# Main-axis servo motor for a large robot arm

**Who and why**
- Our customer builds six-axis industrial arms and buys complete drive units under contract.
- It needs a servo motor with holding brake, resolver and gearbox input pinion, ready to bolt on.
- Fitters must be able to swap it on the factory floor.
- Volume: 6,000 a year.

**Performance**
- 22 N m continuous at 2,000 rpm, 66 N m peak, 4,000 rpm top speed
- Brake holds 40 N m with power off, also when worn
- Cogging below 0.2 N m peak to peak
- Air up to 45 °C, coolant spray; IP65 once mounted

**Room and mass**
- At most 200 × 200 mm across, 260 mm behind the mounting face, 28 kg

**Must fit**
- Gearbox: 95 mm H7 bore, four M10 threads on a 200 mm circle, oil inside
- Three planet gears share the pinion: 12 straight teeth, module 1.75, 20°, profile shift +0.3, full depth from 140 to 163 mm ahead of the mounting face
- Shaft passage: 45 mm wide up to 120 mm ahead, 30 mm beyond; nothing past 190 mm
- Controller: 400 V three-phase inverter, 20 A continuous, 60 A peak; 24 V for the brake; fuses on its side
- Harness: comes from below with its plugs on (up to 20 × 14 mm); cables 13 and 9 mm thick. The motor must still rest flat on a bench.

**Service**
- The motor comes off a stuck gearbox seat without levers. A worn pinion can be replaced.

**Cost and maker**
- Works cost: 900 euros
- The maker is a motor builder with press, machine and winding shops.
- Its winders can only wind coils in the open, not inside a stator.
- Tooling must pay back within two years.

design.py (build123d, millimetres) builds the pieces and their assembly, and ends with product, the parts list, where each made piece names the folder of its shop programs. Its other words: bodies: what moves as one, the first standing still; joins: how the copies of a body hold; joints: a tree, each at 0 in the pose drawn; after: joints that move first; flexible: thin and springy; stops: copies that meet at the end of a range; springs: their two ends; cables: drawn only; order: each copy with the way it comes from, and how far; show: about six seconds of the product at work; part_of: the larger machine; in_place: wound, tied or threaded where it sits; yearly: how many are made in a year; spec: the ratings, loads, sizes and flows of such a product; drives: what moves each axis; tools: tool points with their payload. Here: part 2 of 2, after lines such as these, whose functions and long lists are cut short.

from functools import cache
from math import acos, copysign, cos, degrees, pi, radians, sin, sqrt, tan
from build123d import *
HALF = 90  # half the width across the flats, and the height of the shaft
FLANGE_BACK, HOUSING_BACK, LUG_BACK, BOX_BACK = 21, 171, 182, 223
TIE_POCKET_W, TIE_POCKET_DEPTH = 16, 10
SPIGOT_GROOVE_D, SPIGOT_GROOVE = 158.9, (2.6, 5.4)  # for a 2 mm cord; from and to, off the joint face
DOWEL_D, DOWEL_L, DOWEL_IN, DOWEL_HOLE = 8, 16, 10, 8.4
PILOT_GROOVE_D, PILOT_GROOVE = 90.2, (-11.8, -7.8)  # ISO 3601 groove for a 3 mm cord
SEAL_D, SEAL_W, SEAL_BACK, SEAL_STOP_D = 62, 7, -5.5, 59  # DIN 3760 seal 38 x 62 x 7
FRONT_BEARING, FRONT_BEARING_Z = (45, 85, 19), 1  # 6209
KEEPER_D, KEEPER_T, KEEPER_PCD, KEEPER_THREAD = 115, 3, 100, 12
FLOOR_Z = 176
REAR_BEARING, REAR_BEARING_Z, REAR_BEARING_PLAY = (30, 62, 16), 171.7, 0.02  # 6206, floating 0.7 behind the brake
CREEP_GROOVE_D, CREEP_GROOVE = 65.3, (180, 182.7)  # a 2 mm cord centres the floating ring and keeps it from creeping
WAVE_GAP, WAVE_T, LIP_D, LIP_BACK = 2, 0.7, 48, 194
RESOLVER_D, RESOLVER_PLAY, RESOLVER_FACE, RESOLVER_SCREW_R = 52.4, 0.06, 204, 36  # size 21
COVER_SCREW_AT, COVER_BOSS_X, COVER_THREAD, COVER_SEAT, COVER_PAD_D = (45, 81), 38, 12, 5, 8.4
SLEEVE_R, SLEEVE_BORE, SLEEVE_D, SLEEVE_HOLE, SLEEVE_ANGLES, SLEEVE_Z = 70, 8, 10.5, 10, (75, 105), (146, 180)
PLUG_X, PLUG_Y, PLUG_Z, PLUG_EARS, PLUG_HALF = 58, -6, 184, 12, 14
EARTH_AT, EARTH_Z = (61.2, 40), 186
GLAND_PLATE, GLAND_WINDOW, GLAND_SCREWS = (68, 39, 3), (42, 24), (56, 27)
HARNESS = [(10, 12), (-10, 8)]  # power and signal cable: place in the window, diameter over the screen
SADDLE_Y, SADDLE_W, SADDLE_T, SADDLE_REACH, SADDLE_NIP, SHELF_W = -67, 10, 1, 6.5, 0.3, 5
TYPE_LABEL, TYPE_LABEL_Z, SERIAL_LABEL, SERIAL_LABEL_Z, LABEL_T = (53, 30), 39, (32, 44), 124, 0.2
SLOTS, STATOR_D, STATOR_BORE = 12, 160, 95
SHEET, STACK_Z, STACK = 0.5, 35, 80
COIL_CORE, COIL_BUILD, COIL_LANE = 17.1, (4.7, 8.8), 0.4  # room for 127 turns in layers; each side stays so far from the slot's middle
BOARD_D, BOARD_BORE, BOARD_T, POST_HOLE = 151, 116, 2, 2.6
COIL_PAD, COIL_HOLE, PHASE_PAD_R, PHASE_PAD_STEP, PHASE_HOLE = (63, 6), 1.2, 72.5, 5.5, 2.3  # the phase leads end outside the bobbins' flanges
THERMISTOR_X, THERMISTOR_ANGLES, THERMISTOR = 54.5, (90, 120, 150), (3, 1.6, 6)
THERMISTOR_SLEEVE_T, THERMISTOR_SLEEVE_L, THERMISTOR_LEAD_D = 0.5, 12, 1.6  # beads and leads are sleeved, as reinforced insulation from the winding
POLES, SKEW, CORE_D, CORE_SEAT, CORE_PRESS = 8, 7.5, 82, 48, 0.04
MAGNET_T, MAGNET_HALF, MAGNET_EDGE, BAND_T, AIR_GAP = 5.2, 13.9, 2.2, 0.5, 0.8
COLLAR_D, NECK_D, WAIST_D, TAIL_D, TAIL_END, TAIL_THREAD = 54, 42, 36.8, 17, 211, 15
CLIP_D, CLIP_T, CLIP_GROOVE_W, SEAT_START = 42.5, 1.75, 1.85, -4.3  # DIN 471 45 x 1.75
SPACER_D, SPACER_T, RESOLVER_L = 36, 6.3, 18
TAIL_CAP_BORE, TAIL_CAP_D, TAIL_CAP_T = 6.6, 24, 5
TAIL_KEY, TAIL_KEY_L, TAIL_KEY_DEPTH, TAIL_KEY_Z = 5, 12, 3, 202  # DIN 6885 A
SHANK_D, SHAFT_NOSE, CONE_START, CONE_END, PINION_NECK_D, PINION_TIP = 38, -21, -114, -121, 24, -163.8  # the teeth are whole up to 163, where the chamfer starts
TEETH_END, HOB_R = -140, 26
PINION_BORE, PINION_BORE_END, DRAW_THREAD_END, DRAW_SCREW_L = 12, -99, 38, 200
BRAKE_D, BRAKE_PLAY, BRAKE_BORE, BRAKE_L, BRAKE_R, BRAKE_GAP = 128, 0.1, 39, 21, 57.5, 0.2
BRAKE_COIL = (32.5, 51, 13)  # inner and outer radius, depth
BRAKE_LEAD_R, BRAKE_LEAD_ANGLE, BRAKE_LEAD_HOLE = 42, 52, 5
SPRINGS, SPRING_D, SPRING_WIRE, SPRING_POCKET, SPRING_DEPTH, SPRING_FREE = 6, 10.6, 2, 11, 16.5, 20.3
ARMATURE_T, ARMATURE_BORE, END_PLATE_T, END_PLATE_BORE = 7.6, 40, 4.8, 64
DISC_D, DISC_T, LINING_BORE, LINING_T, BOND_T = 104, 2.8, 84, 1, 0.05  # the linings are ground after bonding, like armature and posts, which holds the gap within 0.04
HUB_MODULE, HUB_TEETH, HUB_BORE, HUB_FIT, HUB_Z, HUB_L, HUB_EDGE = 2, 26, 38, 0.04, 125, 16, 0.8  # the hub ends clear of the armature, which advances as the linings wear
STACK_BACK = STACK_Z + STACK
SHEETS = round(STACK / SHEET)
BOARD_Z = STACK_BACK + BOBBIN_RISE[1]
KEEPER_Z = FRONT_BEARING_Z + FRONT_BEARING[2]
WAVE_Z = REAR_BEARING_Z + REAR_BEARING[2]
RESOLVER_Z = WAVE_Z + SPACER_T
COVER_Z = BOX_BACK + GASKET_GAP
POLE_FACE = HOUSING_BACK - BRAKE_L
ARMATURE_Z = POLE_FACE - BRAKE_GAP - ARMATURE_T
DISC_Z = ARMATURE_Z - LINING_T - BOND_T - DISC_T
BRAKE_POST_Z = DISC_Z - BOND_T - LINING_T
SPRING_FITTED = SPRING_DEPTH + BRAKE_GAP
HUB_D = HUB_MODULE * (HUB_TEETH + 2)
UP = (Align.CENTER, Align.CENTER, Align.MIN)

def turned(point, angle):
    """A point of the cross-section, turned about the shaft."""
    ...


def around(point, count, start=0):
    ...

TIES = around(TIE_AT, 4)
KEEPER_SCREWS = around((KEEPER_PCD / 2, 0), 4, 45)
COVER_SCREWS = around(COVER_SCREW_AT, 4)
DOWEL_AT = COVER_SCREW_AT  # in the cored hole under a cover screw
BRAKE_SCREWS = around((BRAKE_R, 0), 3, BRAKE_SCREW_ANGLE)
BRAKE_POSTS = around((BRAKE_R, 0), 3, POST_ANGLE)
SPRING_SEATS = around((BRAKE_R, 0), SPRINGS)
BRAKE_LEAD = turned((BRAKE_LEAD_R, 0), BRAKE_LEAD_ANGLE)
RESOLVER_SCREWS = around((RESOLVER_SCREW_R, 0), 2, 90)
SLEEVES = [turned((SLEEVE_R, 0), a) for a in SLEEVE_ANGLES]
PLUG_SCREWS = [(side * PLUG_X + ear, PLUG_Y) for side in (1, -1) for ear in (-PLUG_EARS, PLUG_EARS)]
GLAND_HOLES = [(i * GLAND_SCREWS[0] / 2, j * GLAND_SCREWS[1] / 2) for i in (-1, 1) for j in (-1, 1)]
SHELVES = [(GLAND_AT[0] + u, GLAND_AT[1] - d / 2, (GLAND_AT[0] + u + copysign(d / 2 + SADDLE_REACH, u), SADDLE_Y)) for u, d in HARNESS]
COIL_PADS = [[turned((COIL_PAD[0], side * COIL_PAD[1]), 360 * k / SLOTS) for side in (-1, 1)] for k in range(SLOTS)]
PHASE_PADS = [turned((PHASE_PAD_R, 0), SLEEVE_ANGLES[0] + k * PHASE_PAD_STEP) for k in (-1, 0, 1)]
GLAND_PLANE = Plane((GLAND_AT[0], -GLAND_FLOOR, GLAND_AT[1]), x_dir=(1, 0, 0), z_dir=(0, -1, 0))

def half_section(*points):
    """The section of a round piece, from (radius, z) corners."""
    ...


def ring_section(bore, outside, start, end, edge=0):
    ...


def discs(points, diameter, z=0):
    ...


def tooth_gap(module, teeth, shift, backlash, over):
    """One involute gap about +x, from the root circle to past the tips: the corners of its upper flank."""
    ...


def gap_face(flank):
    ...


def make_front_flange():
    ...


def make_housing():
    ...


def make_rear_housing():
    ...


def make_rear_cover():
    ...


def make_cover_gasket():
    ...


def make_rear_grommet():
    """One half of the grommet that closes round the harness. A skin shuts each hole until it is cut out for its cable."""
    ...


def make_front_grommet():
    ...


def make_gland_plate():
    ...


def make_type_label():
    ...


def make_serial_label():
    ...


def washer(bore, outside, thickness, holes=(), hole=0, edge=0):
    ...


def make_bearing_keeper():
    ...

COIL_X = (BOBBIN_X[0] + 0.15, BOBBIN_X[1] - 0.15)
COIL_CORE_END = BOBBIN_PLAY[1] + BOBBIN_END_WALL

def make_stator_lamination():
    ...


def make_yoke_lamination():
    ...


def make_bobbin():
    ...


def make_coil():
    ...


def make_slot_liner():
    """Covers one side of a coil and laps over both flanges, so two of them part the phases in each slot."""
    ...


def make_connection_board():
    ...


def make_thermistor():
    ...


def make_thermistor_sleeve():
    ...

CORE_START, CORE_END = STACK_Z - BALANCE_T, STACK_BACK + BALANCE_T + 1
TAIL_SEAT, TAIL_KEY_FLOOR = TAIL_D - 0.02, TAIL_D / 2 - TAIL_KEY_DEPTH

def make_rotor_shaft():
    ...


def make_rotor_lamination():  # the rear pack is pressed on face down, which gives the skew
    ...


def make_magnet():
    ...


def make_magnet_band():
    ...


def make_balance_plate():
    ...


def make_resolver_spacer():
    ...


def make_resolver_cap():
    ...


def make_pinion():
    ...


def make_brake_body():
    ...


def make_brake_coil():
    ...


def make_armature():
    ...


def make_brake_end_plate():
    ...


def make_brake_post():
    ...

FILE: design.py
def make_brake_spring():
    return washer(SPRING_D - 2 * SPRING_WIRE, SPRING_D, SPRING_FITTED)


def hub_outline(play):
    """The hub's teeth; with play, the hole that slides on them."""
    with BuildSketch() as teeth:
        Circle(HUB_D / 2 + 2 * play)
        flank = tooth_gap(HUB_MODULE, HUB_TEETH, 0, 0.1 - 2 * play, 0.5)
        if play:
            flank = [(flank[1][0] - 0.1, flank[1][1] - 0.01), *flank[1:]]
        with PolarLocations(0, HUB_TEETH, 180 / HUB_TEETH):
            add(gap_face(flank), mode=Mode.SUBTRACT)
    return teeth.sketch


def make_brake_hub():
    with BuildPart() as part:
        revolve(ring_section(HUB_BORE, HUB_D, 0, HUB_L, HUB_EDGE), Axis.Z)
        extrude(hub_outline(0), HUB_L, dir=(0, 0, 1), mode=Mode.INTERSECT)
    return part.part


def make_brake_disc():
    with BuildPart() as part:
        with BuildSketch():
            Circle(DISC_D / 2)
            add(hub_outline(0.1), mode=Mode.SUBTRACT)
        extrude(amount=DISC_T)
    return part.part


def make_brake_lining():
    return washer(LINING_BORE, DISC_D, LINING_T)


# ================================================================ Standard parts and bought units


def cap_screw(size, length):  # ISO 4762
    head, key = {3: (5.5, 2.5), 4: (7, 3), 5: (8.5, 4), 6: (10, 5), 8: (13, 6)}[size]
    r, tip = size / 2, min(0.12 * size, 0.6)
    with BuildPart() as part:
        revolve(half_section((0, -length), (r - tip, -length), (r, tip - length), (r, 0), (head / 2, 0), (head / 2, 0.9 * size), (head / 2 - 0.1 * size, size), (0, size)), Axis.Z)
        with BuildSketch(Plane.XY.offset(size)):
            RegularPolygon(key / 2, 6, major_radius=False)
        extrude(amount=-0.55 * size, mode=Mode.SUBTRACT)
    return part.part


def sunk_screw(size, length):  # ISO 10642
    r, head = size / 2, 1.12 * size
    with BuildPart() as part:
        revolve(half_section((0, -length), (0.8 * r, -length), (r, 0.1 * size - length), (r, r - head), (head, 0), (0, 0)), Axis.Z)
        with BuildSketch():
            RegularPolygon({3: 2, 5: 3}[size] / 2, 6, major_radius=False)
        extrude(amount=-0.44 * size, mode=Mode.SUBTRACT)
    return part.part


def make_keeper_screw():  # ISO 7380 M5x12
    with BuildPart() as part:
        revolve(half_section((0, -12), (1.9, -12), (2.5, -11.4), (2.5, 0), (4.75, 0), (4.75, 0.4), (4.3, 1.1), (1.9, 2.75), (0, 2.75)), Axis.Z)
        with BuildSketch(Plane.XY.offset(2.75)):
            RegularPolygon(1.5, 6, major_radius=False)
        extrude(amount=-1.65, mode=Mode.SUBTRACT)
    return part.part


def make_dowel():  # ISO 2338
    with BuildPart() as part:
        Cylinder(DOWEL_D / 2, DOWEL_L, align=UP)
        chamfer(part.edges().filter_by(GeomType.CIRCLE), 0.8)
    return part.part


def make_resolver_key():  # DIN 6885 A
    with BuildPart() as part:
        with BuildSketch(Plane.YZ):
            SlotOverall(TAIL_KEY_L, TAIL_KEY, rotation=90)
        extrude(amount=TAIL_KEY)
    return part.part


def o_ring(bore, cord):
    with BuildPart() as part:
        Torus((bore + cord) / 2, cord / 2)
    return part.part


def inner_ring(bore, outside, width):
    return washer(bore, 0.7 * bore + 0.3 * outside, width, edge=0.6)


def outer_ring(bore, outside, width):
    """With its balls, cage and two seals."""
    seal, rim, r = (0.7 * bore + 0.3 * outside) / 2 + 0.1, (0.28 * bore + 0.72 * outside) / 2, outside / 2
    side = [(seal, 0.6), (rim, 0.6), (rim, 0), (r - 0.6, 0), (r, 0.6)]
    with BuildPart() as part:
        revolve(half_section(*side, *[(x, width - z) for x, z in side[::-1]]), Axis.Z)
    return part.part


def make_circlip():  # DIN 471
    with BuildPart() as part:
        with BuildSketch():
            with Locations((0, -0.9)):
                Circle(CLIP_D / 2 + 3.8)
            with Locations((-4.2, 24.6), (4.2, 24.6)):
                Circle(3.2)
                Circle(1.25, mode=Mode.SUBTRACT)
            Circle(CLIP_D / 2, mode=Mode.SUBTRACT)
            Rectangle(2.4, 40, align=(Align.CENTER, Align.MIN), mode=Mode.SUBTRACT)
        extrude(amount=CLIP_T)
    return part.part


def make_shaft_seal():  # its main lip faces the gearbox oil
    r, lip = SEAL_D / 2 + 0.1, SHANK_D / 2 - 0.2
    with BuildPart() as part:
        revolve(half_section((r - 0.4, 0.2), (r, 0.8), (r, SEAL_W), (lip + 1.6, SEAL_W), (lip + 0.1, SEAL_W - 0.5), (lip + 0.1, SEAL_W - 0.9), (lip + 1.4, SEAL_W - 2), (lip, 2), (lip + 1, 0.8),
                             (lip + 3.6, 0.8), (lip + 3.6, 3), (r - 2.5, 3), (r - 2, 0.2)), Axis.Z)
    return part.part


def make_wave_spring():  # four waves, drawn 0.2 into the bearing that it presses
    rise = (WAVE_GAP + 0.2 - WAVE_T) / 2
    with BuildPart() as part:
        rims = [Edge.make_spline([Vector(*turned((r, 0), a), rise * (1 - cos(radians(4 * a)))) for a in [k * 7.5 for k in range(1, 48)]]) for r in (26.2, 30.5)]
        add(Solid.extrude(Face.make_surface_from_curves(*rims), (0, 0, WAVE_T)))
    return part.part


RESOLVER_BLOCK = (-30, 10.5, 15)  # lead block: x, width, z


def make_resolver_stator():
    flange = RESOLVER_FACE - RESOLVER_Z
    with BuildPart() as part:
        revolve(half_section((16, 1), (RESOLVER_D / 2, 1), (RESOLVER_D / 2, flange), (RESOLVER_SCREW_R + 6, flange), (RESOLVER_SCREW_R + 6, flange + 2.5), (RESOLVER_D / 2, flange + 2.5),
                             (RESOLVER_D / 2, RESOLVER_L - 1), (23, RESOLVER_L), (18, RESOLVER_L), (16, RESOLVER_L - 2)), Axis.Z)
        with BuildSketch(Plane.XY.offset(flange)):  # slots for setting it to the magnets
            for angle in (75, 255):
                with BuildLine(mode=Mode.PRIVATE) as path:
                    CenterArc((0, 0), RESOLVER_SCREW_R, angle, 30)
                SlotArc(path.line.edge(), 4.5)
        extrude(amount=2.5, mode=Mode.SUBTRACT)
        with Locations((RESOLVER_BLOCK[0], 0, RESOLVER_BLOCK[2])):
            Box(RESOLVER_BLOCK[1], 12, 5)
    return part.part


def make_resolver_rotor():
    with BuildPart() as part:
        revolve(half_section((TAIL_D / 2, 0), (13, 0), (13, 2), (15.6, 2), (15.6, RESOLVER_L - 3), (13, RESOLVER_L - 3), (13, RESOLVER_L), (TAIL_D / 2, RESOLVER_L)), Axis.Z)
        Box(TAIL_KEY_FLOOR + TAIL_KEY + 0.3, TAIL_KEY, RESOLVER_L, align=(Align.MIN, Align.CENTER, Align.MIN), mode=Mode.SUBTRACT)
    return part.part


def poles(rows, pitch):
    """(x, z) of a plug's contacts: two columns, each from the bottom up."""
    return [(side * pitch / 2, 11 + (k - (rows - 1) / 2) * pitch) for side in (-1, 1) for k in range(rows)]


POWER_POLES, SIGNAL_POLES = poles(3, 6.4), poles(4, 4.2)


def plug(contacts, width, wire):
    """A keyed receptacle with two ears: leads enter at +y, the harness plugs in from -y."""
    with BuildPart() as part:
        Box(width, 2 * PLUG_HALF, 22, align=UP)
        with BuildSketch():
            SlotCenterToCenter(2 * PLUG_EARS, 8)
            add(discs([(-PLUG_EARS, 0), (PLUG_EARS, 0)], 3.4), mode=Mode.SUBTRACT)
        extrude(amount=2.5)
        with BuildSketch(Plane.XZ.offset(PLUG_HALF)) as mouth:
            with Locations((0, 11)):
                Rectangle(width - 2.4, 19.6)
            chamfer(mouth.vertices().group_by(Axis.Y)[-1], 1.6)
            with Locations(*contacts):
                Circle(wire / 3, mode=Mode.SUBTRACT)
        extrude(amount=-10, mode=Mode.SUBTRACT)
        with BuildSketch(Plane.XZ.offset(-PLUG_HALF)):
            with Locations(*contacts):
                Circle(wire / 2)
        extrude(amount=3, mode=Mode.SUBTRACT)
    return part.part


LUG_REACH, LUG_AXIS = 15, 2.6


def make_earth_lug():  # DIN 46234 5-2.5
    with BuildPart() as part:
        with BuildSketch():
            Circle(5)
            Rectangle(4.4, LUG_REACH, align=(Align.CENTER, Align.MAX))
            Circle(2.65, mode=Mode.SUBTRACT)
        extrude(amount=0.8)
        with BuildSketch(Plane.XZ.offset(LUG_REACH)):
            with Locations((0, LUG_AXIS)):
                Circle(2.4)
                Circle(1.55, mode=Mode.SUBTRACT)
        extrude(amount=-7)
    return part.part


def saddle(d):  # DIN 72571; its screw at the origin, the cable along y
    x, z = -d / 2 - SADDLE_REACH, d / 2 - SADDLE_NIP
    with BuildPart() as part:
        with BuildSketch(Plane.XZ):
            for radius, mode in ((d / 2 + SADDLE_T, Mode.ADD), (d / 2, Mode.SUBTRACT)):
                with Locations((x, z)):
                    Circle(radius, mode=mode)
                    Rectangle(2 * radius, d, align=(Align.CENTER, Align.MAX), mode=mode)
            with Locations((x, z / 2)):
                Rectangle(d, 2 * d, align=(Align.MAX, Align.MAX), mode=Mode.SUBTRACT)
            with Locations((x + d / 2, 0)):
                Rectangle(SADDLE_REACH + SADDLE_W / 2, SADDLE_T, align=(Align.MIN, Align.MIN))
            split(bisect_by=Plane.XZ, keep=Keep.BOTTOM)
        extrude(amount=SADDLE_W / 2, both=True)
        Hole(2.4, SADDLE_T)
    return part.part


# ================================================================ Assembly

MOTOR = Location(Plane((0, 0, HALF), x_dir=(0, 1, 0), z_dir=(1, 0, 0)))
FACE_DOWN = Rot(180, 0, 0)
GLAND = MOTOR * Location(GLAND_PLANE)
COIL_SLOPE = (COIL_BUILD[1] - COIL_BUILD[0]) / (COIL_X[1] - COIL_X[0])
BEAD_RISE = THERMISTOR[1] / 2 + THERMISTOR_SLEEVE_T
STACK_MIDDLE = STACK_Z + STACK / 2
TOOTH_ANGLES = [360 * k / SLOTS for k in range(SLOTS)]
MAGNET_PLACES = [(STACK_Z + row * STACK / 2, 360 * k / POLES + (0.5 - row) * SKEW) for row in (0, 1) for k in range(POLES)]
GROOVE_MIDDLE = sum(SPIGOT_GROOVE) / 2


def on_axis(z, angle=0):
    return MOTOR * Pos(0, 0, z) * Rot(0, 0, angle)


def at(point, z):
    return MOTOR * Pos(*point, z)


def coil_top(x):
    return STACK_BACK + COIL_CORE_END + COIL_BUILD[0] + COIL_SLOPE * (x - COIL_X[0])


def on_coil(angle):
    """A thermistor's place on the end turns."""
    return on_axis(coil_top(THERMISTOR_X), angle) * Location(Plane((THERMISTOR_X, 0, 0), (1, 0, COIL_SLOPE), (-COIL_SLOPE, 0, 1))) * Pos(0, 0, BEAD_RISE)


if __name__ == "__main__":
    stator_lamination, yoke_lamination, rotor_lamination = make_stator_lamination(), make_yoke_lamination(), make_rotor_lamination()
    liner, bobbin, coil, magnet = make_slot_liner(), make_bobbin(), make_coil(), make_magnet()
    thermistor, thermistor_sleeve = make_thermistor(), make_thermistor_sleeve()
    balance_plate, lining, spring, post = make_balance_plate(), make_brake_lining(), make_brake_spring(), make_brake_post()
    tie_screw, keeper_screw, dowel, saddle_screw = cap_screw(8, 30), make_keeper_screw(), make_dowel(), cap_screw(4, 8)
    brake_screw, post_screw, cover_screw, gland_screw = cap_screw(6, 16), sunk_screw(5, 30), sunk_screw(5, 16), sunk_screw(3, 8)
    resolver_screw, resolver_washer, plug_screw = cap_screw(4, 12), washer(4.3, 9, 0.8), cap_screw(3, 8)
    spigot_ring, sleeve = o_ring(158, 2), washer(SLEEVE_BORE, SLEEVE_D, SLEEVE_Z[1] - SLEEVE_Z[0])
    assembly = Compound(children=[
        MOTOR * make_housing(),  # Housing-1
        MOTOR * make_front_flange(),  # Front flange-1
        MOTOR * make_rear_housing(),  # Rear housing-1
        on_axis(BOX_BACK) * make_cover_gasket(),  # Cover gasket-1
        on_axis(COVER_Z) * make_rear_cover(),  # Rear cover-1
        *[at(p, COVER_Z + COVER_SEAT) * cover_screw for p in COVER_SCREWS],  # Cover screw
        *[at(p, TIE_POCKET_DEPTH) * FACE_DOWN * tie_screw for p in TIES],  # Flange screw
        *[at(p, LUG_BACK) * tie_screw for p in TIES],  # Housing screw
        *[at(DOWEL_AT, z) * dowel for z in (FLANGE_BACK + DOWEL_IN - DOWEL_L, HOUSING_BACK - DOWEL_IN)],  # Dowel
        *[on_axis(z) * spigot_ring for z in (FLANGE_BACK + GROOVE_MIDDLE, HOUSING_BACK - GROOVE_MIDDLE)],  # Housing O-ring
        on_axis(sum(PILOT_GROOVE) / 2) * o_ring(90, 3),  # Pilot O-ring-1
        on_axis(SEAL_BACK - SEAL_W) * make_shaft_seal(),  # Shaft seal-1
        at((0, HALF), TYPE_LABEL_Z) * Rot(-90, 0, 0) * make_type_label(),  # Type label-1
        at((0, HALF), SERIAL_LABEL_Z) * Rot(-90, 0, 0) * make_serial_label(),  # Serial label-1
        on_axis(FRONT_BEARING_Z) * outer_ring(*FRONT_BEARING),  # Front bearing outer-1
        on_axis(FRONT_BEARING_Z) * inner_ring(*FRONT_BEARING),  # Front bearing inner-1
        on_axis(KEEPER_Z) * make_bearing_keeper(),  # Bearing keeper-1
        *[at(p, KEEPER_Z + KEEPER_T) * keeper_screw for p in KEEPER_SCREWS],  # Keeper screw
        on_axis(FRONT_BEARING_Z - CLIP_T) * make_circlip(),  # Circlip-1
        on_axis(REAR_BEARING_Z) * outer_ring(*REAR_BEARING),  # Rear bearing outer-1
        on_axis(REAR_BEARING_Z) * inner_ring(*REAR_BEARING),  # Rear bearing inner-1
        on_axis(sum(CREEP_GROOVE) / 2) * o_ring(REAR_BEARING[1], 2),  # Bearing O-ring-1
        on_axis(WAVE_Z - 0.2) * make_wave_spring(),  # Wave spring-1
        *[on_axis(STACK_Z + k * SHEET) * stator_lamination for k in range(SHEETS)],  # Stator lamination
        *[on_axis(STACK_Z + k * SHEET) * yoke_lamination for k in range(SHEETS)],  # Yoke lamination
        *[on_axis(STACK_MIDDLE, a) * bobbin for a in TOOTH_ANGLES],  # Bobbin
        *[on_axis(STACK_MIDDLE, a) * coil for a in TOOTH_ANGLES],  # Coil
        *[on_axis(STACK_MIDDLE, a) * liner for a in TOOTH_ANGLES],  # Slot liner
        *[on_axis(STACK_MIDDLE, a) * FACE_DOWN * liner for a in TOOTH_ANGLES],  # Slot liner
        *[on_coil(a) * thermistor for a in THERMISTOR_ANGLES],  # Thermistor
        *[on_coil(a) * thermistor_sleeve for a in THERMISTOR_ANGLES],  # Thermistor sleeve
        on_axis(BOARD_Z) * make_connection_board(),  # Connection board-1
        MOTOR * make_rotor_shaft(),  # Rotor shaft-1
        *[on_axis(z) * balance_plate for z in (CORE_START, STACK_BACK)],  # Balance plate
        *[on_axis(STACK_Z + k * SHEET) * rotor_lamination for k in range(SHEETS // 2)],  # Rotor lamination
        *[on_axis(STACK_Z + (k + 1) * SHEET) * FACE_DOWN * rotor_lamination for k in range(SHEETS // 2, SHEETS)],  # Rotor lamination
        *[on_axis(z, a) * magnet for z, a in MAGNET_PLACES],  # Magnet
        on_axis(STACK_Z - BAND_T) * make_magnet_band(),  # Magnet band-1
        MOTOR * make_pinion(),  # Pinion-1
        on_axis(PINION_TIP) * FACE_DOWN * washer(6.4, 11, 1.6),  # Pinion washer-1
        on_axis(PINION_TIP - 1.6) * FACE_DOWN * cap_screw(6, DRAW_SCREW_L),  # Pinion screw-1
        on_axis(HUB_Z) * make_brake_hub(),  # Brake hub-1
        on_axis(DISC_Z) * make_brake_disc(),  # Brake disc-1
        *[on_axis(z) * lining for z in (BRAKE_POST_Z, ARMATURE_Z - LINING_T)],  # Brake lining
        on_axis(POLE_FACE) * make_brake_body(),  # Brake body-1
        on_axis(POLE_FACE + 0.8) * make_brake_coil(),  # Brake coil-1
        at(BRAKE_LEAD, POLE_FACE + BRAKE_COIL[2]) * washer(3.6, BRAKE_LEAD_HOLE - 0.2, 16),  # Brake lead sleeve-1
        *[at(p, POLE_FACE - BRAKE_GAP) * spring for p in SPRING_SEATS],  # Brake spring
        on_axis(ARMATURE_Z) * make_armature(),  # Armature-1
        *[at(p, BRAKE_POST_Z) * post for p in BRAKE_POSTS],  # Brake post
        on_axis(BRAKE_POST_Z) * Rot(0, 180, 0) * make_brake_end_plate(),  # Brake end plate-1
        *[at(p, BRAKE_POST_Z - END_PLATE_T) * FACE_DOWN * post_screw for p in BRAKE_POSTS],  # Post screw
        *[at(p, FLOOR_Z) * brake_screw for p in BRAKE_SCREWS],  # Brake screw
        on_axis(WAVE_Z) * make_resolver_spacer(),  # Resolver spacer-1
        at((TAIL_KEY_FLOOR, 0), TAIL_KEY_Z) * make_resolver_key(),  # Resolver key-1
        on_axis(RESOLVER_Z) * make_resolver_rotor(),  # Resolver rotor-1
        on_axis(RESOLVER_Z) * make_resolver_stator(),  # Resolver stator-1
        on_axis(RESOLVER_Z + RESOLVER_L) * make_resolver_cap(),  # Resolver cap-1
        on_axis(RESOLVER_Z + RESOLVER_L + TAIL_CAP_T) * brake_screw,  # Tail screw-1
        *[at(p, RESOLVER_FACE + 2.5) * resolver_washer for p in RESOLVER_SCREWS],  # Resolver washer
        *[at(p, RESOLVER_FACE + 3.3) * resolver_screw for p in RESOLVER_SCREWS],  # Resolver screw
        *[at(p, SLEEVE_Z[0]) * sleeve for p in SLEEVES],  # Lead sleeve
        at((PLUG_X, PLUG_Y), PLUG_Z) * plug(POWER_POLES, 16, 3.2),  # Power plug-1
        at((-PLUG_X, PLUG_Y), PLUG_Z) * plug(SIGNAL_POLES, 12, 1.6),  # Signal plug-1
        *[at(p, PLUG_Z + 2.5) * plug_screw for p in PLUG_SCREWS],  # Plug screw
        at(EARTH_AT, EARTH_Z) * make_earth_lug(),  # Earth lug-1
        at(EARTH_AT, EARTH_Z + 0.8) * washer(5.3, 10, 0.5),  # Earth washer-1
        at(EARTH_AT, EARTH_Z + 1.3) * cap_screw(5, 10),  # Earth screw-1
        at(SHELVES[0][2], SHELVES[0][1]) * saddle(HARNESS[0][1]),  # Power saddle-1
        at(SHELVES[1][2], SHELVES[1][1]) * Rot(0, 0, 180) * saddle(HARNESS[1][1]),  # Signal saddle-1
        *[at(p, top + SADDLE_T) * saddle_screw for _, top, p in SHELVES],  # Saddle screw
        GLAND * make_front_grommet(),  # Front grommet-1
        GLAND * make_rear_grommet(),  # Rear grommet-1
        GLAND * make_gland_plate(),  # Gland plate-1
        *[GLAND * Pos(*p, GLAND_PLATE[2]) * gland_screw for p in GLAND_HOLES],  # Gland screw
    ])


def world(x, y, z):
    """A point of the motor's frame, in the product's."""
    return [z, x, y + HALF]


def way(x, y, z):
    return [z, x, y]


def copies(name, count, first=1):
    return [f"{name}-{k}" for k in range(first, first + count)]


def lead(diameter, colour, *stations):
    """A lead on the frame, through (point, direction) stations."""
    return {"d": diameter, "finish": colour, "through": [["frame", world(*p), way(*d)] for p, d in stations]}


def shifted(point, offset):
    return point[0] + offset[0], point[1] + offset[1]


BACK, INTO_PLUG = (0, 0, 1), (0, -1, 0)
PLUG_ENTRY = PLUG_Y + PLUG_HALF


def into_plug(side, contact):
    x, z = side * PLUG_X + contact[0], PLUG_Z + contact[1]
    return [((x, PLUG_ENTRY + 2, z), INTO_PLUG), ((x, PLUG_ENTRY - 3, z), INTO_PLUG)]


def coil_ends():
    return [lead(0.9, "copper", ((*p, coil_top(COIL_PAD[0])), BACK), ((*p, BOARD_Z + BOARD_T), BACK)) for pads in COIL_PADS for p in pads]


def phase_leads():
    leads = []
    for pad, lane, pole, colour in zip(PHASE_PADS, around((1.9, 0), 3, -45), (0, 5, 2), ("brown", "black", "grey")):
        p, z = shifted(SLEEVES[0], lane), PLUG_Z + POWER_POLES[pole][1]
        bend = (*shifted(p, (10, -8)), z + 3)
        leads.append(lead(2.8, f"{colour} plastic", ((*pad, BOARD_Z + BOARD_T), BACK), ((*p, SLEEVE_Z[0] + 2), BACK), ((*p, SLEEVE_Z[1] - 1), BACK), (bend, (0.78, -0.62, 0)), *into_plug(1, POWER_POLES[pole])))
    return leads


def brake_leads():
    leads = []
    for side, pole, colour in ((-1, 1, "red"), (1, 4, "blue")):
        p = shifted(BRAKE_LEAD, (0, side))
        leads.append(lead(1.4, f"{colour} plastic", ((*p, POLE_FACE + BRAKE_COIL[2]), BACK), ((*p, PLUG_Z), BACK), ((*shifted(p, (12, -1)), PLUG_Z + POWER_POLES[pole][1]), (1, -0.2, 0)), *into_plug(1, POWER_POLES[pole])))
    return leads


def thermistor_leads():
    """Laced inside the board's bore; they cross the board once, midway between two coils' pads."""
    x, z, over, inside = THERMISTOR_X - BEAD_RISE * COIL_SLOPE, coil_top(THERMISTOR_X) + BEAD_RISE, BOARD_Z + BOARD_T + 2.3, THERMISTOR_X - 13
    station = lambda angle, place, heading: ((*turned(place, angle), place[2]), (*turned(heading, angle), heading[2]))
    end = lambda angle, side, sense: station(angle, (x, side * THERMISTOR[2] / 2, z), (0, sense, 0))
    leads = [lead(THERMISTOR_LEAD_D, "white plastic", end(a, 1, 1), end(b, -1, 1)) for a, b in zip(THERMISTOR_ANGLES, THERMISTOR_ANGLES[1:])]
    for angle, side, pole in ((THERMISTOR_ANGLES[0], -1, 7), (THERMISTOR_ANGLES[-1], 1, 3)):
        out, lane, mouth = SLEEVE_ANGLES[1], 1.5 * side, side * THERMISTOR_SLEEVE_L / 2
        p = turned((SLEEVE_R, lane), out)
        leads.append(lead(THERMISTOR_LEAD_D, "white plastic", end(angle, side, side), station(angle, (x, mouth, z), (0, side, 0)), station(angle, ((x + inside) / 2, mouth + 7 * side, (z + over) / 2), (-1, 0, 0.5)),
                          station(angle, (inside, mouth, over), (0, -side, 0)), station(out, (inside + 5, lane + 5 * side, over), (1, -side, 0)),
                          station(out, (SLEEVE_R - 8, lane, over), (1, 0, 0)), ((*p, over + 8), BACK), ((*p, SLEEVE_Z[1] + 4), BACK),
                          ((*shifted(p, (-11, -8)), PLUG_Z + SIGNAL_POLES[pole][1]), (-0.8, -0.6, 0)), *into_plug(-1, SIGNAL_POLES[pole])))
    return leads


def resolver_leads():
    leads = []
    for k, (pole, colour) in enumerate(zip((6, 5, 4, 2, 1, 0), ("red", "black", "yellow", "blue", "white", "green"))):
        x, z, target = RESOLVER_BLOCK[0] - 3.75 + 1.5 * k, RESOLVER_Z + RESOLVER_BLOCK[2], SIGNAL_POLES[pole]
        crown = (-48, 20 + 1.5 * k, (z + PLUG_Z + target[1]) / 2 + 2)
        leads.append(lead(1, f"{colour} plastic", ((x, 6, z), (0, 1, 0)), (crown, (-1, 0, -0.6)), *into_plug(-1, target)))
    return leads


def fit(names, side, travel):
    """A step of the order: along the shaft, from the rear (1) or the front (-1)."""
    return {"put": [names] if isinstance(names, str) else names, "from": [side, 0, 0], "travel": travel}


def stacked(name, sheets):
    """A pack, as its die stacks it."""
    return {"group": name, "steps": [{"put": sheets[:1]}, *[fit(sheet, 1, 2) for sheet in sheets[1:]]]}


def across(name, angle, travel):
    """A step of the order: square to the shaft, from the given side."""
    return {"put": [name], "from": way(*turned((1, 0), angle), 0), "travel": travel}


ORANGE = "#ee6a22 paint"
STATOR_SHEETS, YOKE_SHEETS, ROTOR_SHEETS = copies("Stator lamination", SHEETS), copies("Yoke lamination", SHEETS), copies("Rotor lamination", SHEETS)
FRONT_PACK, REAR_PACK = ROTOR_SHEETS[:SHEETS // 2], ROTOR_SHEETS[SHEETS // 2:]
FRONT_BEARING_NAME, REAR_BEARING_NAME = "ball bearing 6209-2RS C3, 45 x 85 x 19", "ball bearing 6206-2RS C3, 30 x 62 x 16"
RESOLVER_NAME = "brushless resolver, size 21, keyed bore 17, one speed, 7 V 10 kHz"
UNDERSIDE = [0, 0, -1]

product = {
    "name": "Robot axis servo motor with brake, resolver and pinion",
    "yearly": 6000,
    "part_of": "six-axis industrial robot arm",
    "pieces": {
        "Housing": {"folder": "housing", "material": "aluminium 6063-T6", "finish": ORANGE},
        "Front flange": {"folder": "front_flange", "material": "aluminium A356", "finish": "aluminium"},  # face and pilot are bare, but the rim is painted orange
        "Rear housing": {"folder": "rear_housing", "material": "aluminium A380", "finish": ORANGE},
        "Rear cover": {"folder": "rear_cover", "material": "aluminium A380", "finish": ORANGE},
        "Cover gasket": {"folder": "cover_gasket", "material": "foam", "finish": "black rubber"},  # closed-cell EPDM sponge
        "Front grommet": {"folder": "front_grommet", "material": "rubber NBR", "finish": "black rubber"},
        "Rear grommet": {"folder": "rear_grommet", "material": "rubber NBR", "finish": "black rubber"},
        "Gland plate": {"folder": "gland_plate", "material": "steel DC01", "finish": ORANGE},
        "Type label": {"folder": "type_label", "material": "PET", "finish": "white plastic"},
        "Serial label": {"folder": "serial_label", "material": "PET", "finish": "white plastic"},
        "Bearing keeper": {"folder": "bearing_keeper", "material": "steel DC01", "finish": "zinc steel"},
        "Stator lamination": {"folder": "stator_lamination", "material": "electrical steel M400-50A", "finish": "steel"},
        "Yoke lamination": {"folder": "yoke_lamination", "material": "electrical steel M400-50A", "finish": "steel"},
        "Bobbin": {"folder": "bobbin", "material": "PPS-GF40", "finish": "#b9a47c plastic"},
        "Connection board": {"folder": "connection_board", "material": "FR4", "finish": "green plastic"},
        "Rotor shaft": {"folder": "rotor_shaft", "material": "alloy steel 42CrMo4", "finish": "steel"},
        "Rotor lamination": {"folder": "rotor_lamination", "material": "electrical steel M400-50A", "finish": "steel"},
        "Balance plate": {"folder": "balance_plate", "material": "stainless steel 304", "finish": "stainless steel"},
        "Pinion": {"folder": "pinion", "material": "case-hardening steel 16MnCr5", "finish": "steel"},
        "Resolver spacer": {"folder": "resolver_spacer", "material": "stainless steel 303", "finish": "stainless steel"},
        "Resolver cap": {"folder": "resolver_cap", "material": "steel C45", "finish": "blackened steel"},
        "Brake hub": {"folder": "brake_hub", "material": "steel C45", "finish": "blackened steel"},
        "Brake disc": {"folder": "brake_disc", "material": "steel C45", "finish": "blackened steel"},
        "Brake body": {"folder": "brake_body", "material": "mild steel S235", "finish": "zinc steel"},
        "Armature": {"folder": "armature", "material": "mild steel S235", "finish": "blackened steel"},
        "Brake end plate": {"folder": "brake_end_plate", "material": "mild steel S235", "finish": "blackened steel"},
        "Brake post": {"folder": "brake_post", "material": "free-cutting steel 11SMnPb30", "finish": "zinc steel"},
        "Brake spring": {"folder": "brake_spring", "material": "spring steel", "finish": "blackened steel"},
        "Coil": {"bought": "enamelled copper wire 0.9, class H, 120 turns", "material": "copper", "finish": "copper", "grams": 162},

        "Slot liner": {"bought": "aramid slot paper 0.25, folded", "material": "card", "finish": "#efe6c8 plastic", "grams": 0.6},
        "Thermistor": {"bought": "PTC thermistor 155 C, DIN 44081, with leads double-insulated for 4 kV", "finish": "blue plastic", "grams": 0.1},
        "Thermistor sleeve": {"bought": "varnished glass sleeving 2.5 x 0.5, class H, 4 kV", "finish": "#d8b24a plastic", "grams": 0.1},
        "Magnet": {"bought": "NdFeB arc magnet N42UH, nickel-plated, 28 x 40 x 5.2", "finish": "nickel", "grams": 40},
        "Magnet band": {"bought": "glass banding tape in epoxy, class H", "finish": "#c9c08a plastic", "grams": 22},
        "Brake coil": {"bought": "self-bonded coil 24 V 30 W, class F, potted", "material": "copper", "finish": "copper", "grams": 308},
        "Brake lining": {"bought": "friction lining 104 x 84, ground to 1 on its disc", "finish": "#4a4036 plastic", "grams": 6},
        "Front bearing outer": {"bought": FRONT_BEARING_NAME, "finish": "steel", "grams": 300},
        "Front bearing inner": {"bought": FRONT_BEARING_NAME, "finish": "steel", "grams": 120},
        "Rear bearing outer": {"bought": REAR_BEARING_NAME, "finish": "steel", "grams": 145},
        "Rear bearing inner": {"bought": REAR_BEARING_NAME, "finish": "steel", "grams": 55},
        "Resolver stator": {"bought": RESOLVER_NAME, "finish": "blackened steel", "grams": 190},
        "Resolver rotor": {"bought": RESOLVER_NAME, "finish": "steel", "grams": 60},
        "Resolver key": {"bought": "parallel key DIN 6885 A 5 x 5 x 12", "material": "steel C45", "finish": "steel", "grams": 2},
        "Circlip": {"bought": "circlip DIN 471 45 x 1.75", "material": "spring steel", "finish": "blackened steel", "grams": 7.5, "flexible": True},
        "Wave spring": {"bought": "wave spring for a 62 bearing bore, 300 N at 2 high", "material": "spring steel", "finish": "blackened steel", "grams": 4, "flexible": True},
        "Shaft seal": {"bought": "shaft seal DIN 3760 AS 38 x 62 x 7 FKM", "material": "rubber FKM", "finish": "#4a342c rubber", "grams": 22},
        "Pilot O-ring": {"bought": "ORING 90x3", "material": "rubber FKM"},
        "Housing O-ring": {"bought": "ORING 158x2", "material": "rubber NBR"},
        "Bearing O-ring": {"bought": "ORING 62x2", "material": "rubber FKM"},
        "Power saddle": {"bought": "saddle DIN 72571, 12", "material": "steel DC01", "finish": "zinc steel", "grams": 3},
        "Signal saddle": {"bought": "saddle DIN 72571, 8", "material": "steel DC01", "finish": "zinc steel", "grams": 2},
        "Lead sleeve": {"bought": "silicone sleeve 8 x 10.5", "material": "silicone", "finish": "#b5482f rubber", "grams": 2},
        "Brake lead sleeve": {"bought": "silicone sleeve 3.6 x 4.8", "material": "silicone", "finish": "#b5482f rubber", "grams": 0.2},
        "Power plug": {"bought": "keyed 6-pole receptacle 600 V 30 A, 60 A for 10 s, crimp contacts", "finish": "white plastic", "grams": 14},
        "Signal plug": {"bought": "keyed 8-pole receptacle 250 V 5 A, crimp contacts", "finish": "black plastic", "grams": 8},
        "Earth lug": {"bought": "ring terminal DIN 46234 5-2.5", "material": "copper", "finish": "tin", "grams": 1},
        "Flange screw": {"bought": "ISO4762 M8x30", "finish": ORANGE, "inside": "blackened steel"},
        "Housing screw": {"bought": "ISO4762 M8x30", "finish": ORANGE, "inside": "blackened steel"},  # painted over once fitted
        "Pinion screw": {"bought": "extra-long socket screw M6 x 200, 12.9, zinc flake, with locking patch", "material": "alloy steel 42CrMo4", "finish": "zinc steel", "grams": 47,
                         "threads": [{"male": True, "d": 6, "pitch": 1, "from": [0, 0, 24 - DRAW_SCREW_L], "to": [0, 0, -DRAW_SCREW_L]}]},
        "Pinion washer": {"bought": "washer ISO 7092 6, 6.4 x 11 x 1.6", "material": "steel C45", "finish": "zinc steel", "grams": 0.8},
        "Cover screw": {"bought": "ISO10642 M5x16"},
        "Gland screw": {"bought": "ISO10642 M3x8"},
        "Post screw": {"bought": "ISO10642 M5x30 with locking patch"},
        "Keeper screw": {"bought": "ISO7380 M5x12 with locking patch"},
        "Brake screw": {"bought": "ISO4762 M6x16 with locking patch"},
        "Tail screw": {"bought": "ISO4762 M6x16 with locking patch"},
        "Resolver screw": {"bought": "ISO4762 M4x12 with locking patch"},
        "Resolver washer": {"bought": "ISO7089 M4"},
        "Plug screw": {"bought": "ISO4762 M3x8 with locking patch"},
        "Saddle screw": {"bought": "ISO4762 M4x8 with locking patch"},
        "Earth screw": {"bought": "ISO4762 M5x10"},
        "Earth washer": {"bought": "DIN137 M5"},
        "Dowel": {"bought": "ISO2338 8x16"},
    },
    "bodies": {
        "frame": ["Housing-1"],
        "rotor": ["Rotor shaft-1", *ROTOR_SHEETS, *copies("Balance plate", 2), *copies("Magnet", 2 * POLES), "Magnet band-1", "Front bearing inner-1", "Rear bearing inner-1", "Circlip-1", "Pinion-1", "Pinion washer-1",
                  "Pinion screw-1", "Brake hub-1", "Brake disc-1", *copies("Brake lining", 2), "Resolver spacer-1", "Resolver key-1", "Resolver rotor-1", "Resolver cap-1", "Tail screw-1"],  # the disc also slides 0.1 along its hub when released
        "armature": ["Armature-1"],
    },
    "joins": [
        *[[sheet, next_sheet, "press"] for pack in (STATOR_SHEETS, YOKE_SHEETS, FRONT_PACK, REAR_PACK) for sheet, next_sheet in zip(pack, pack[1:])],  # peg in pit
        *[[star, yoke, "press"] for star, yoke in zip(STATOR_SHEETS, YOKE_SHEETS)],
        *[[sheet, "Housing-1", "press"] for sheet in YOKE_SHEETS],  # shrunk in as one pack
        *[[sheet, "Rotor shaft-1", "press"] for sheet in ROTOR_SHEETS],  # their tabs in the keyway take the torque too
        *[[f"Bobbin-{k}", other, "glue"] for k in range(1, SLOTS + 1)  # the impregnating resin
          for other in (f"Coil-{k}", f"Slot liner-{k}", f"Slot liner-{k + SLOTS}", STATOR_SHEETS[SHEETS // 2], "Connection board-1")],
        *[[f"Thermistor sleeve-{k}", other, "glue"] for k, a in enumerate(THERMISTOR_ANGLES, 1) for other in (f"Thermistor-{k}", f"Coil-{TOOTH_ANGLES.index(a) + 1}")],
        *[[f"Magnet-{k + 1}", ROTOR_SHEETS[SHEETS // 4 + k // POLES * SHEETS // 2], "glue"] for k in range(2 * POLES)],  # each is bonded to all the sheets of its row
        *[[magnet, "Magnet band-1", "glue"] for magnet in copies("Magnet", 2 * POLES)],
        *[[name, "Rotor shaft-1", "press"] for name in ("Balance plate-1", "Balance plate-2", "Front bearing inner-1", "Rear bearing inner-1", "Brake hub-1", "Pinion-1")],
        *[[name, "Brake disc-1", "glue"] for name in copies("Brake lining", 2)],  # cured between stops
        *[[name, "Brake body-1", "glue"] for name in ("Brake coil-1", "Brake lead sleeve-1")],  # the potting
        ["Shaft seal-1", "Front flange-1", "press"],
        *[[name, "Housing-1", "press"] for name in copies("Dowel", 2)],
        *[[name, "Rear housing-1", "press"] for name in copies("Lead sleeve", 2)],
        *[[name, "Housing-1", "glue"] for name in ("Type label-1", "Serial label-1")],
    ],
    "joints": [
        {"name": "shaft", "type": "hinge", "on": "frame", "moves": "rotor", "at": world(0, 0, FRONT_BEARING_Z + FRONT_BEARING[2] / 2), "axis": [1, 0, 0], "after": {"brake release": BRAKE_GAP}},
        {"name": "brake release", "type": "slide", "on": "frame", "moves": "armature", "at": world(0, 0, ARMATURE_Z), "axis": [1, 0, 0], "range": [0, BRAKE_GAP]},  # the coil pulls it open, the springs shut it
    ],
    "stops": [
        {"joint": "brake release", "at": 0, "between": ["Armature-1", "Brake lining-2"]},
        {"joint": "brake release", "at": BRAKE_GAP, "between": ["Armature-1", "Brake body-1"]},
    ],
    "springs": [{"copy": f"Brake spring-{k + 1}", "from": ["frame", world(*p, POLE_FACE + SPRING_DEPTH)], "to": ["armature", world(*p, POLE_FACE - BRAKE_GAP)]} for k, p in enumerate(SPRING_SEATS)],
    "drives": [
        {"joint": "shaft", "by": ["Coil-1", "Magnet-1"], "rated": 22, "peak": 66, "speed": 24000, "brake": True},
    ],
    "tools": [{"on": "Pinion-1", "at": world(0, 0, (PINION_TIP + TEETH_END) / 2), "payload_kg": 0}],  # three planets share the mesh, so it carries torque alone
    # Rails, all from the arm's controller, which holds their fuses and current limits. Its stop circuit takes away the first two; the springs then close the brake.
    #   Inverter, 3 x 400 V, 15 A rated, 48 A peak: power plug 1, 3, 6, three 2.5 mm2 leads, connection board, twelve coils in star.
    #   Brake output, 24 V, 1.25 A: power plug 2 and 5, two 0.5 mm2 leads, brake coil.
    #   Earth: power plug 4, one 2.5 mm2 lead, lug and screw in the rear housing.
    #   Measuring board, 7 V at 10 kHz, 50 mA: signal plug 1 to 3 and 5 to 7, excitation, sine and cosine pairs of the resolver.
    #   Thermistor input, 2.5 V, 1 mA: signal plug 4 and 8, three sleeved PTC beads in series, one on each phase.
    # The arm's two cables come in with their plugs on; the grommet's halves close round them, and the saddles grip and earth their screens.
    "cables": [
        *coil_ends(), *phase_leads(), *brake_leads(), *thermistor_leads(), *resolver_leads(),
        lead(2.8, "#9bc53d plastic", ((EARTH_AT[0], EARTH_AT[1] - LUG_REACH + 5, EARTH_Z + LUG_AXIS), INTO_PLUG), *into_plug(1, POWER_POLES[3])),
    ],
    "order": [
        stacked("star", STATOR_SHEETS), stacked("yoke", YOKE_SHEETS), stacked("front pack", FRONT_PACK), stacked("rear pack", REAR_PACK),
        *[{"group": f"pole {k}", "steps": [{"put": [f"Bobbin-{k}"]}, {"put": [f"Coil-{k}"], "in_place": "wound"}, across(f"Slot liner-{k}", a + 90, 10), across(f"Slot liner-{k + SLOTS}", a - 90, 10)]}
          for k, a in enumerate(TOOTH_ANGLES, 1)],
        *[{"group": f"sensor {k}", "steps": [{"put": [f"Thermistor-{k}"]}, across(f"Thermistor sleeve-{k}", a + 90, 10)]} for k, a in enumerate(THERMISTOR_ANGLES, 1)],
        {"group": "stator", "steps": [
            {"put": ["@star"]}, *[across(f"@pole {k}", a, 25) for k, a in enumerate(TOOTH_ANGLES, 1)], fit("@yoke", -1, 95),  # warmed, and pressed on with a mandrel in the bore
            *[fit(f"@sensor {k}", 1, 10) for k in (1, 2, 3)], fit("Connection board-1", 1, 10),
        ]},
        {"put": ["Housing-1"]}, fit("@stator", 1, 160), fit("Dowel-1", -1, 15), fit("Dowel-2", 1, 15),
        {"group": "rotor", "steps": [
            {"put": ["Rotor shaft-1"]}, fit("Balance plate-1", 1, 185), fit("@front pack", 1, 180), fit("@rear pack", 1, 140),  # the plate goes on warm
            *[across(f"Magnet-{k}", a, 15) for k, (z, a) in enumerate(MAGNET_PLACES, 1)],
            fit("Balance plate-2", 1, 100), {"put": ["Magnet band-1"], "in_place": "wound"}, fit("Brake hub-1", 1, 90),  # then balanced by spot-drilling the plates, whose marks are left off
        ]},
        {"group": "front end", "steps": [
            {"put": ["Front flange-1"]}, fit(["Front bearing outer-1", "Front bearing inner-1"], 1, 35), fit("Bearing keeper-1", 1, 15), fit(copies("Keeper screw", 4), 1, 25),
            fit("Housing O-ring-1", 1, 10), fit("@rotor", 1, 60), fit("Circlip-1", -1, 25), fit("Shaft seal-1", -1, 20),
        ]},
        fit("@front end", -1, 200), fit(copies("Flange screw", 4), -1, 45),
        {"group": "friction disc", "steps": [{"put": ["Brake disc-1"]}, fit("Brake lining-1", -1, 5), fit("Brake lining-2", 1, 5)]},
        {"group": "brake", "steps": [
            {"put": ["Brake body-1"]}, fit("Brake coil-1", -1, 20), fit("Brake lead sleeve-1", 1, 15), fit(copies("Brake spring", SPRINGS), -1, 20), fit(copies("Brake post", 3), -1, 10), fit("Armature-1", -1, 20),
            fit("@friction disc", -1, 10), fit("Brake end plate-1", -1, 10), fit(copies("Post screw", 3), -1, 35),  # closed with the disc centred on a mandrel
        ]},
        fit("@brake", 1, 85),  # in the open and without force: it is turned until its disc drops onto the hub
        fit(["Rear bearing outer-1", "Rear bearing inner-1"], 1, 45),  # pressed by its inner ring, with the shaft standing on its nose
        {"group": "rear end", "steps": [{"put": ["Rear housing-1"]}, fit("Wave spring-1", -1, 30), fit("Bearing O-ring-1", -1, 25), fit("Housing O-ring-2", -1, 10)]},
        fit("@rear end", 1, 55), fit(copies("Housing screw", 4), 1, 75),  # the leads are threaded first, and two guide studs in the brake line up its holes
        fit(copies("Brake screw", 3), 1, 70), fit(copies("Lead sleeve", 2), 1, 80),
        fit("Pinion-1", -1, 45), fit("Pinion washer-1", -1, 5), fit("Pinion screw-1", -1, 205),  # the shaft stands on its bare tail, so the 12 kN pass no bearing
        fit("Resolver spacer-1", 1, 40), {"put": ["Resolver key-1"], "path": [way(5, 0, 0), way(0, 0, 30)]},
        fit(["Resolver stator-1", "Resolver rotor-1"], 1, 35), fit("Resolver cap-1", 1, 15), fit("Tail screw-1", 1, 30),
        fit(copies("Resolver washer", 2), 1, 20), fit(copies("Resolver screw", 2), 1, 30),
        fit(["Power plug-1", "Signal plug-1", "Earth lug-1"], 1, 45), fit("Earth washer-1", 1, 45), fit([*copies("Plug screw", 4), "Earth screw-1"], 1, 50),
        fit(["Power saddle-1", "Signal saddle-1"], 1, 35), fit(copies("Saddle screw", 2), 1, 40),
        {"group": "grommet", "steps": [{"put": ["Front grommet-1"]}, fit("Rear grommet-1", 1, 5)]},
        *[{"put": names, "from": UNDERSIDE, "travel": 20} for names in (["@grommet"], ["Gland plate-1"], copies("Gland screw", 4))],
        fit("Cover gasket-1", 1, 10), fit("Rear cover-1", 1, 10), fit(copies("Cover screw", 4), 1, 25),
        fit("Pilot O-ring-1", -1, 170),
        {"put": ["Type label-1", "Serial label-1"], "from": [0, 0, 1], "travel": 10},
    ],
    "show": [
        {"move": {"brake release": BRAKE_GAP}, "seconds": 0.4},
        {"move": {"shaft": 720}, "seconds": 2.4},
        {"move": {"shaft": -360}, "seconds": 2.8},
        {"move": {"brake release": 0}, "seconds": 0.4},
    ],
    "spec": {
        "size": [403, 2 * HALF, 2 * HALF],
        "grams": 25000,
        "volts": 400, "watts": 4600, "ip": 65,  # from an inverter; at 2,000 rpm; once bolted to the gearbox
        "mates": [["Front flange-1", "PCD 200"]],
        "loads": [{"joint": "shaft", "newton_metres": 66}],
    },
}
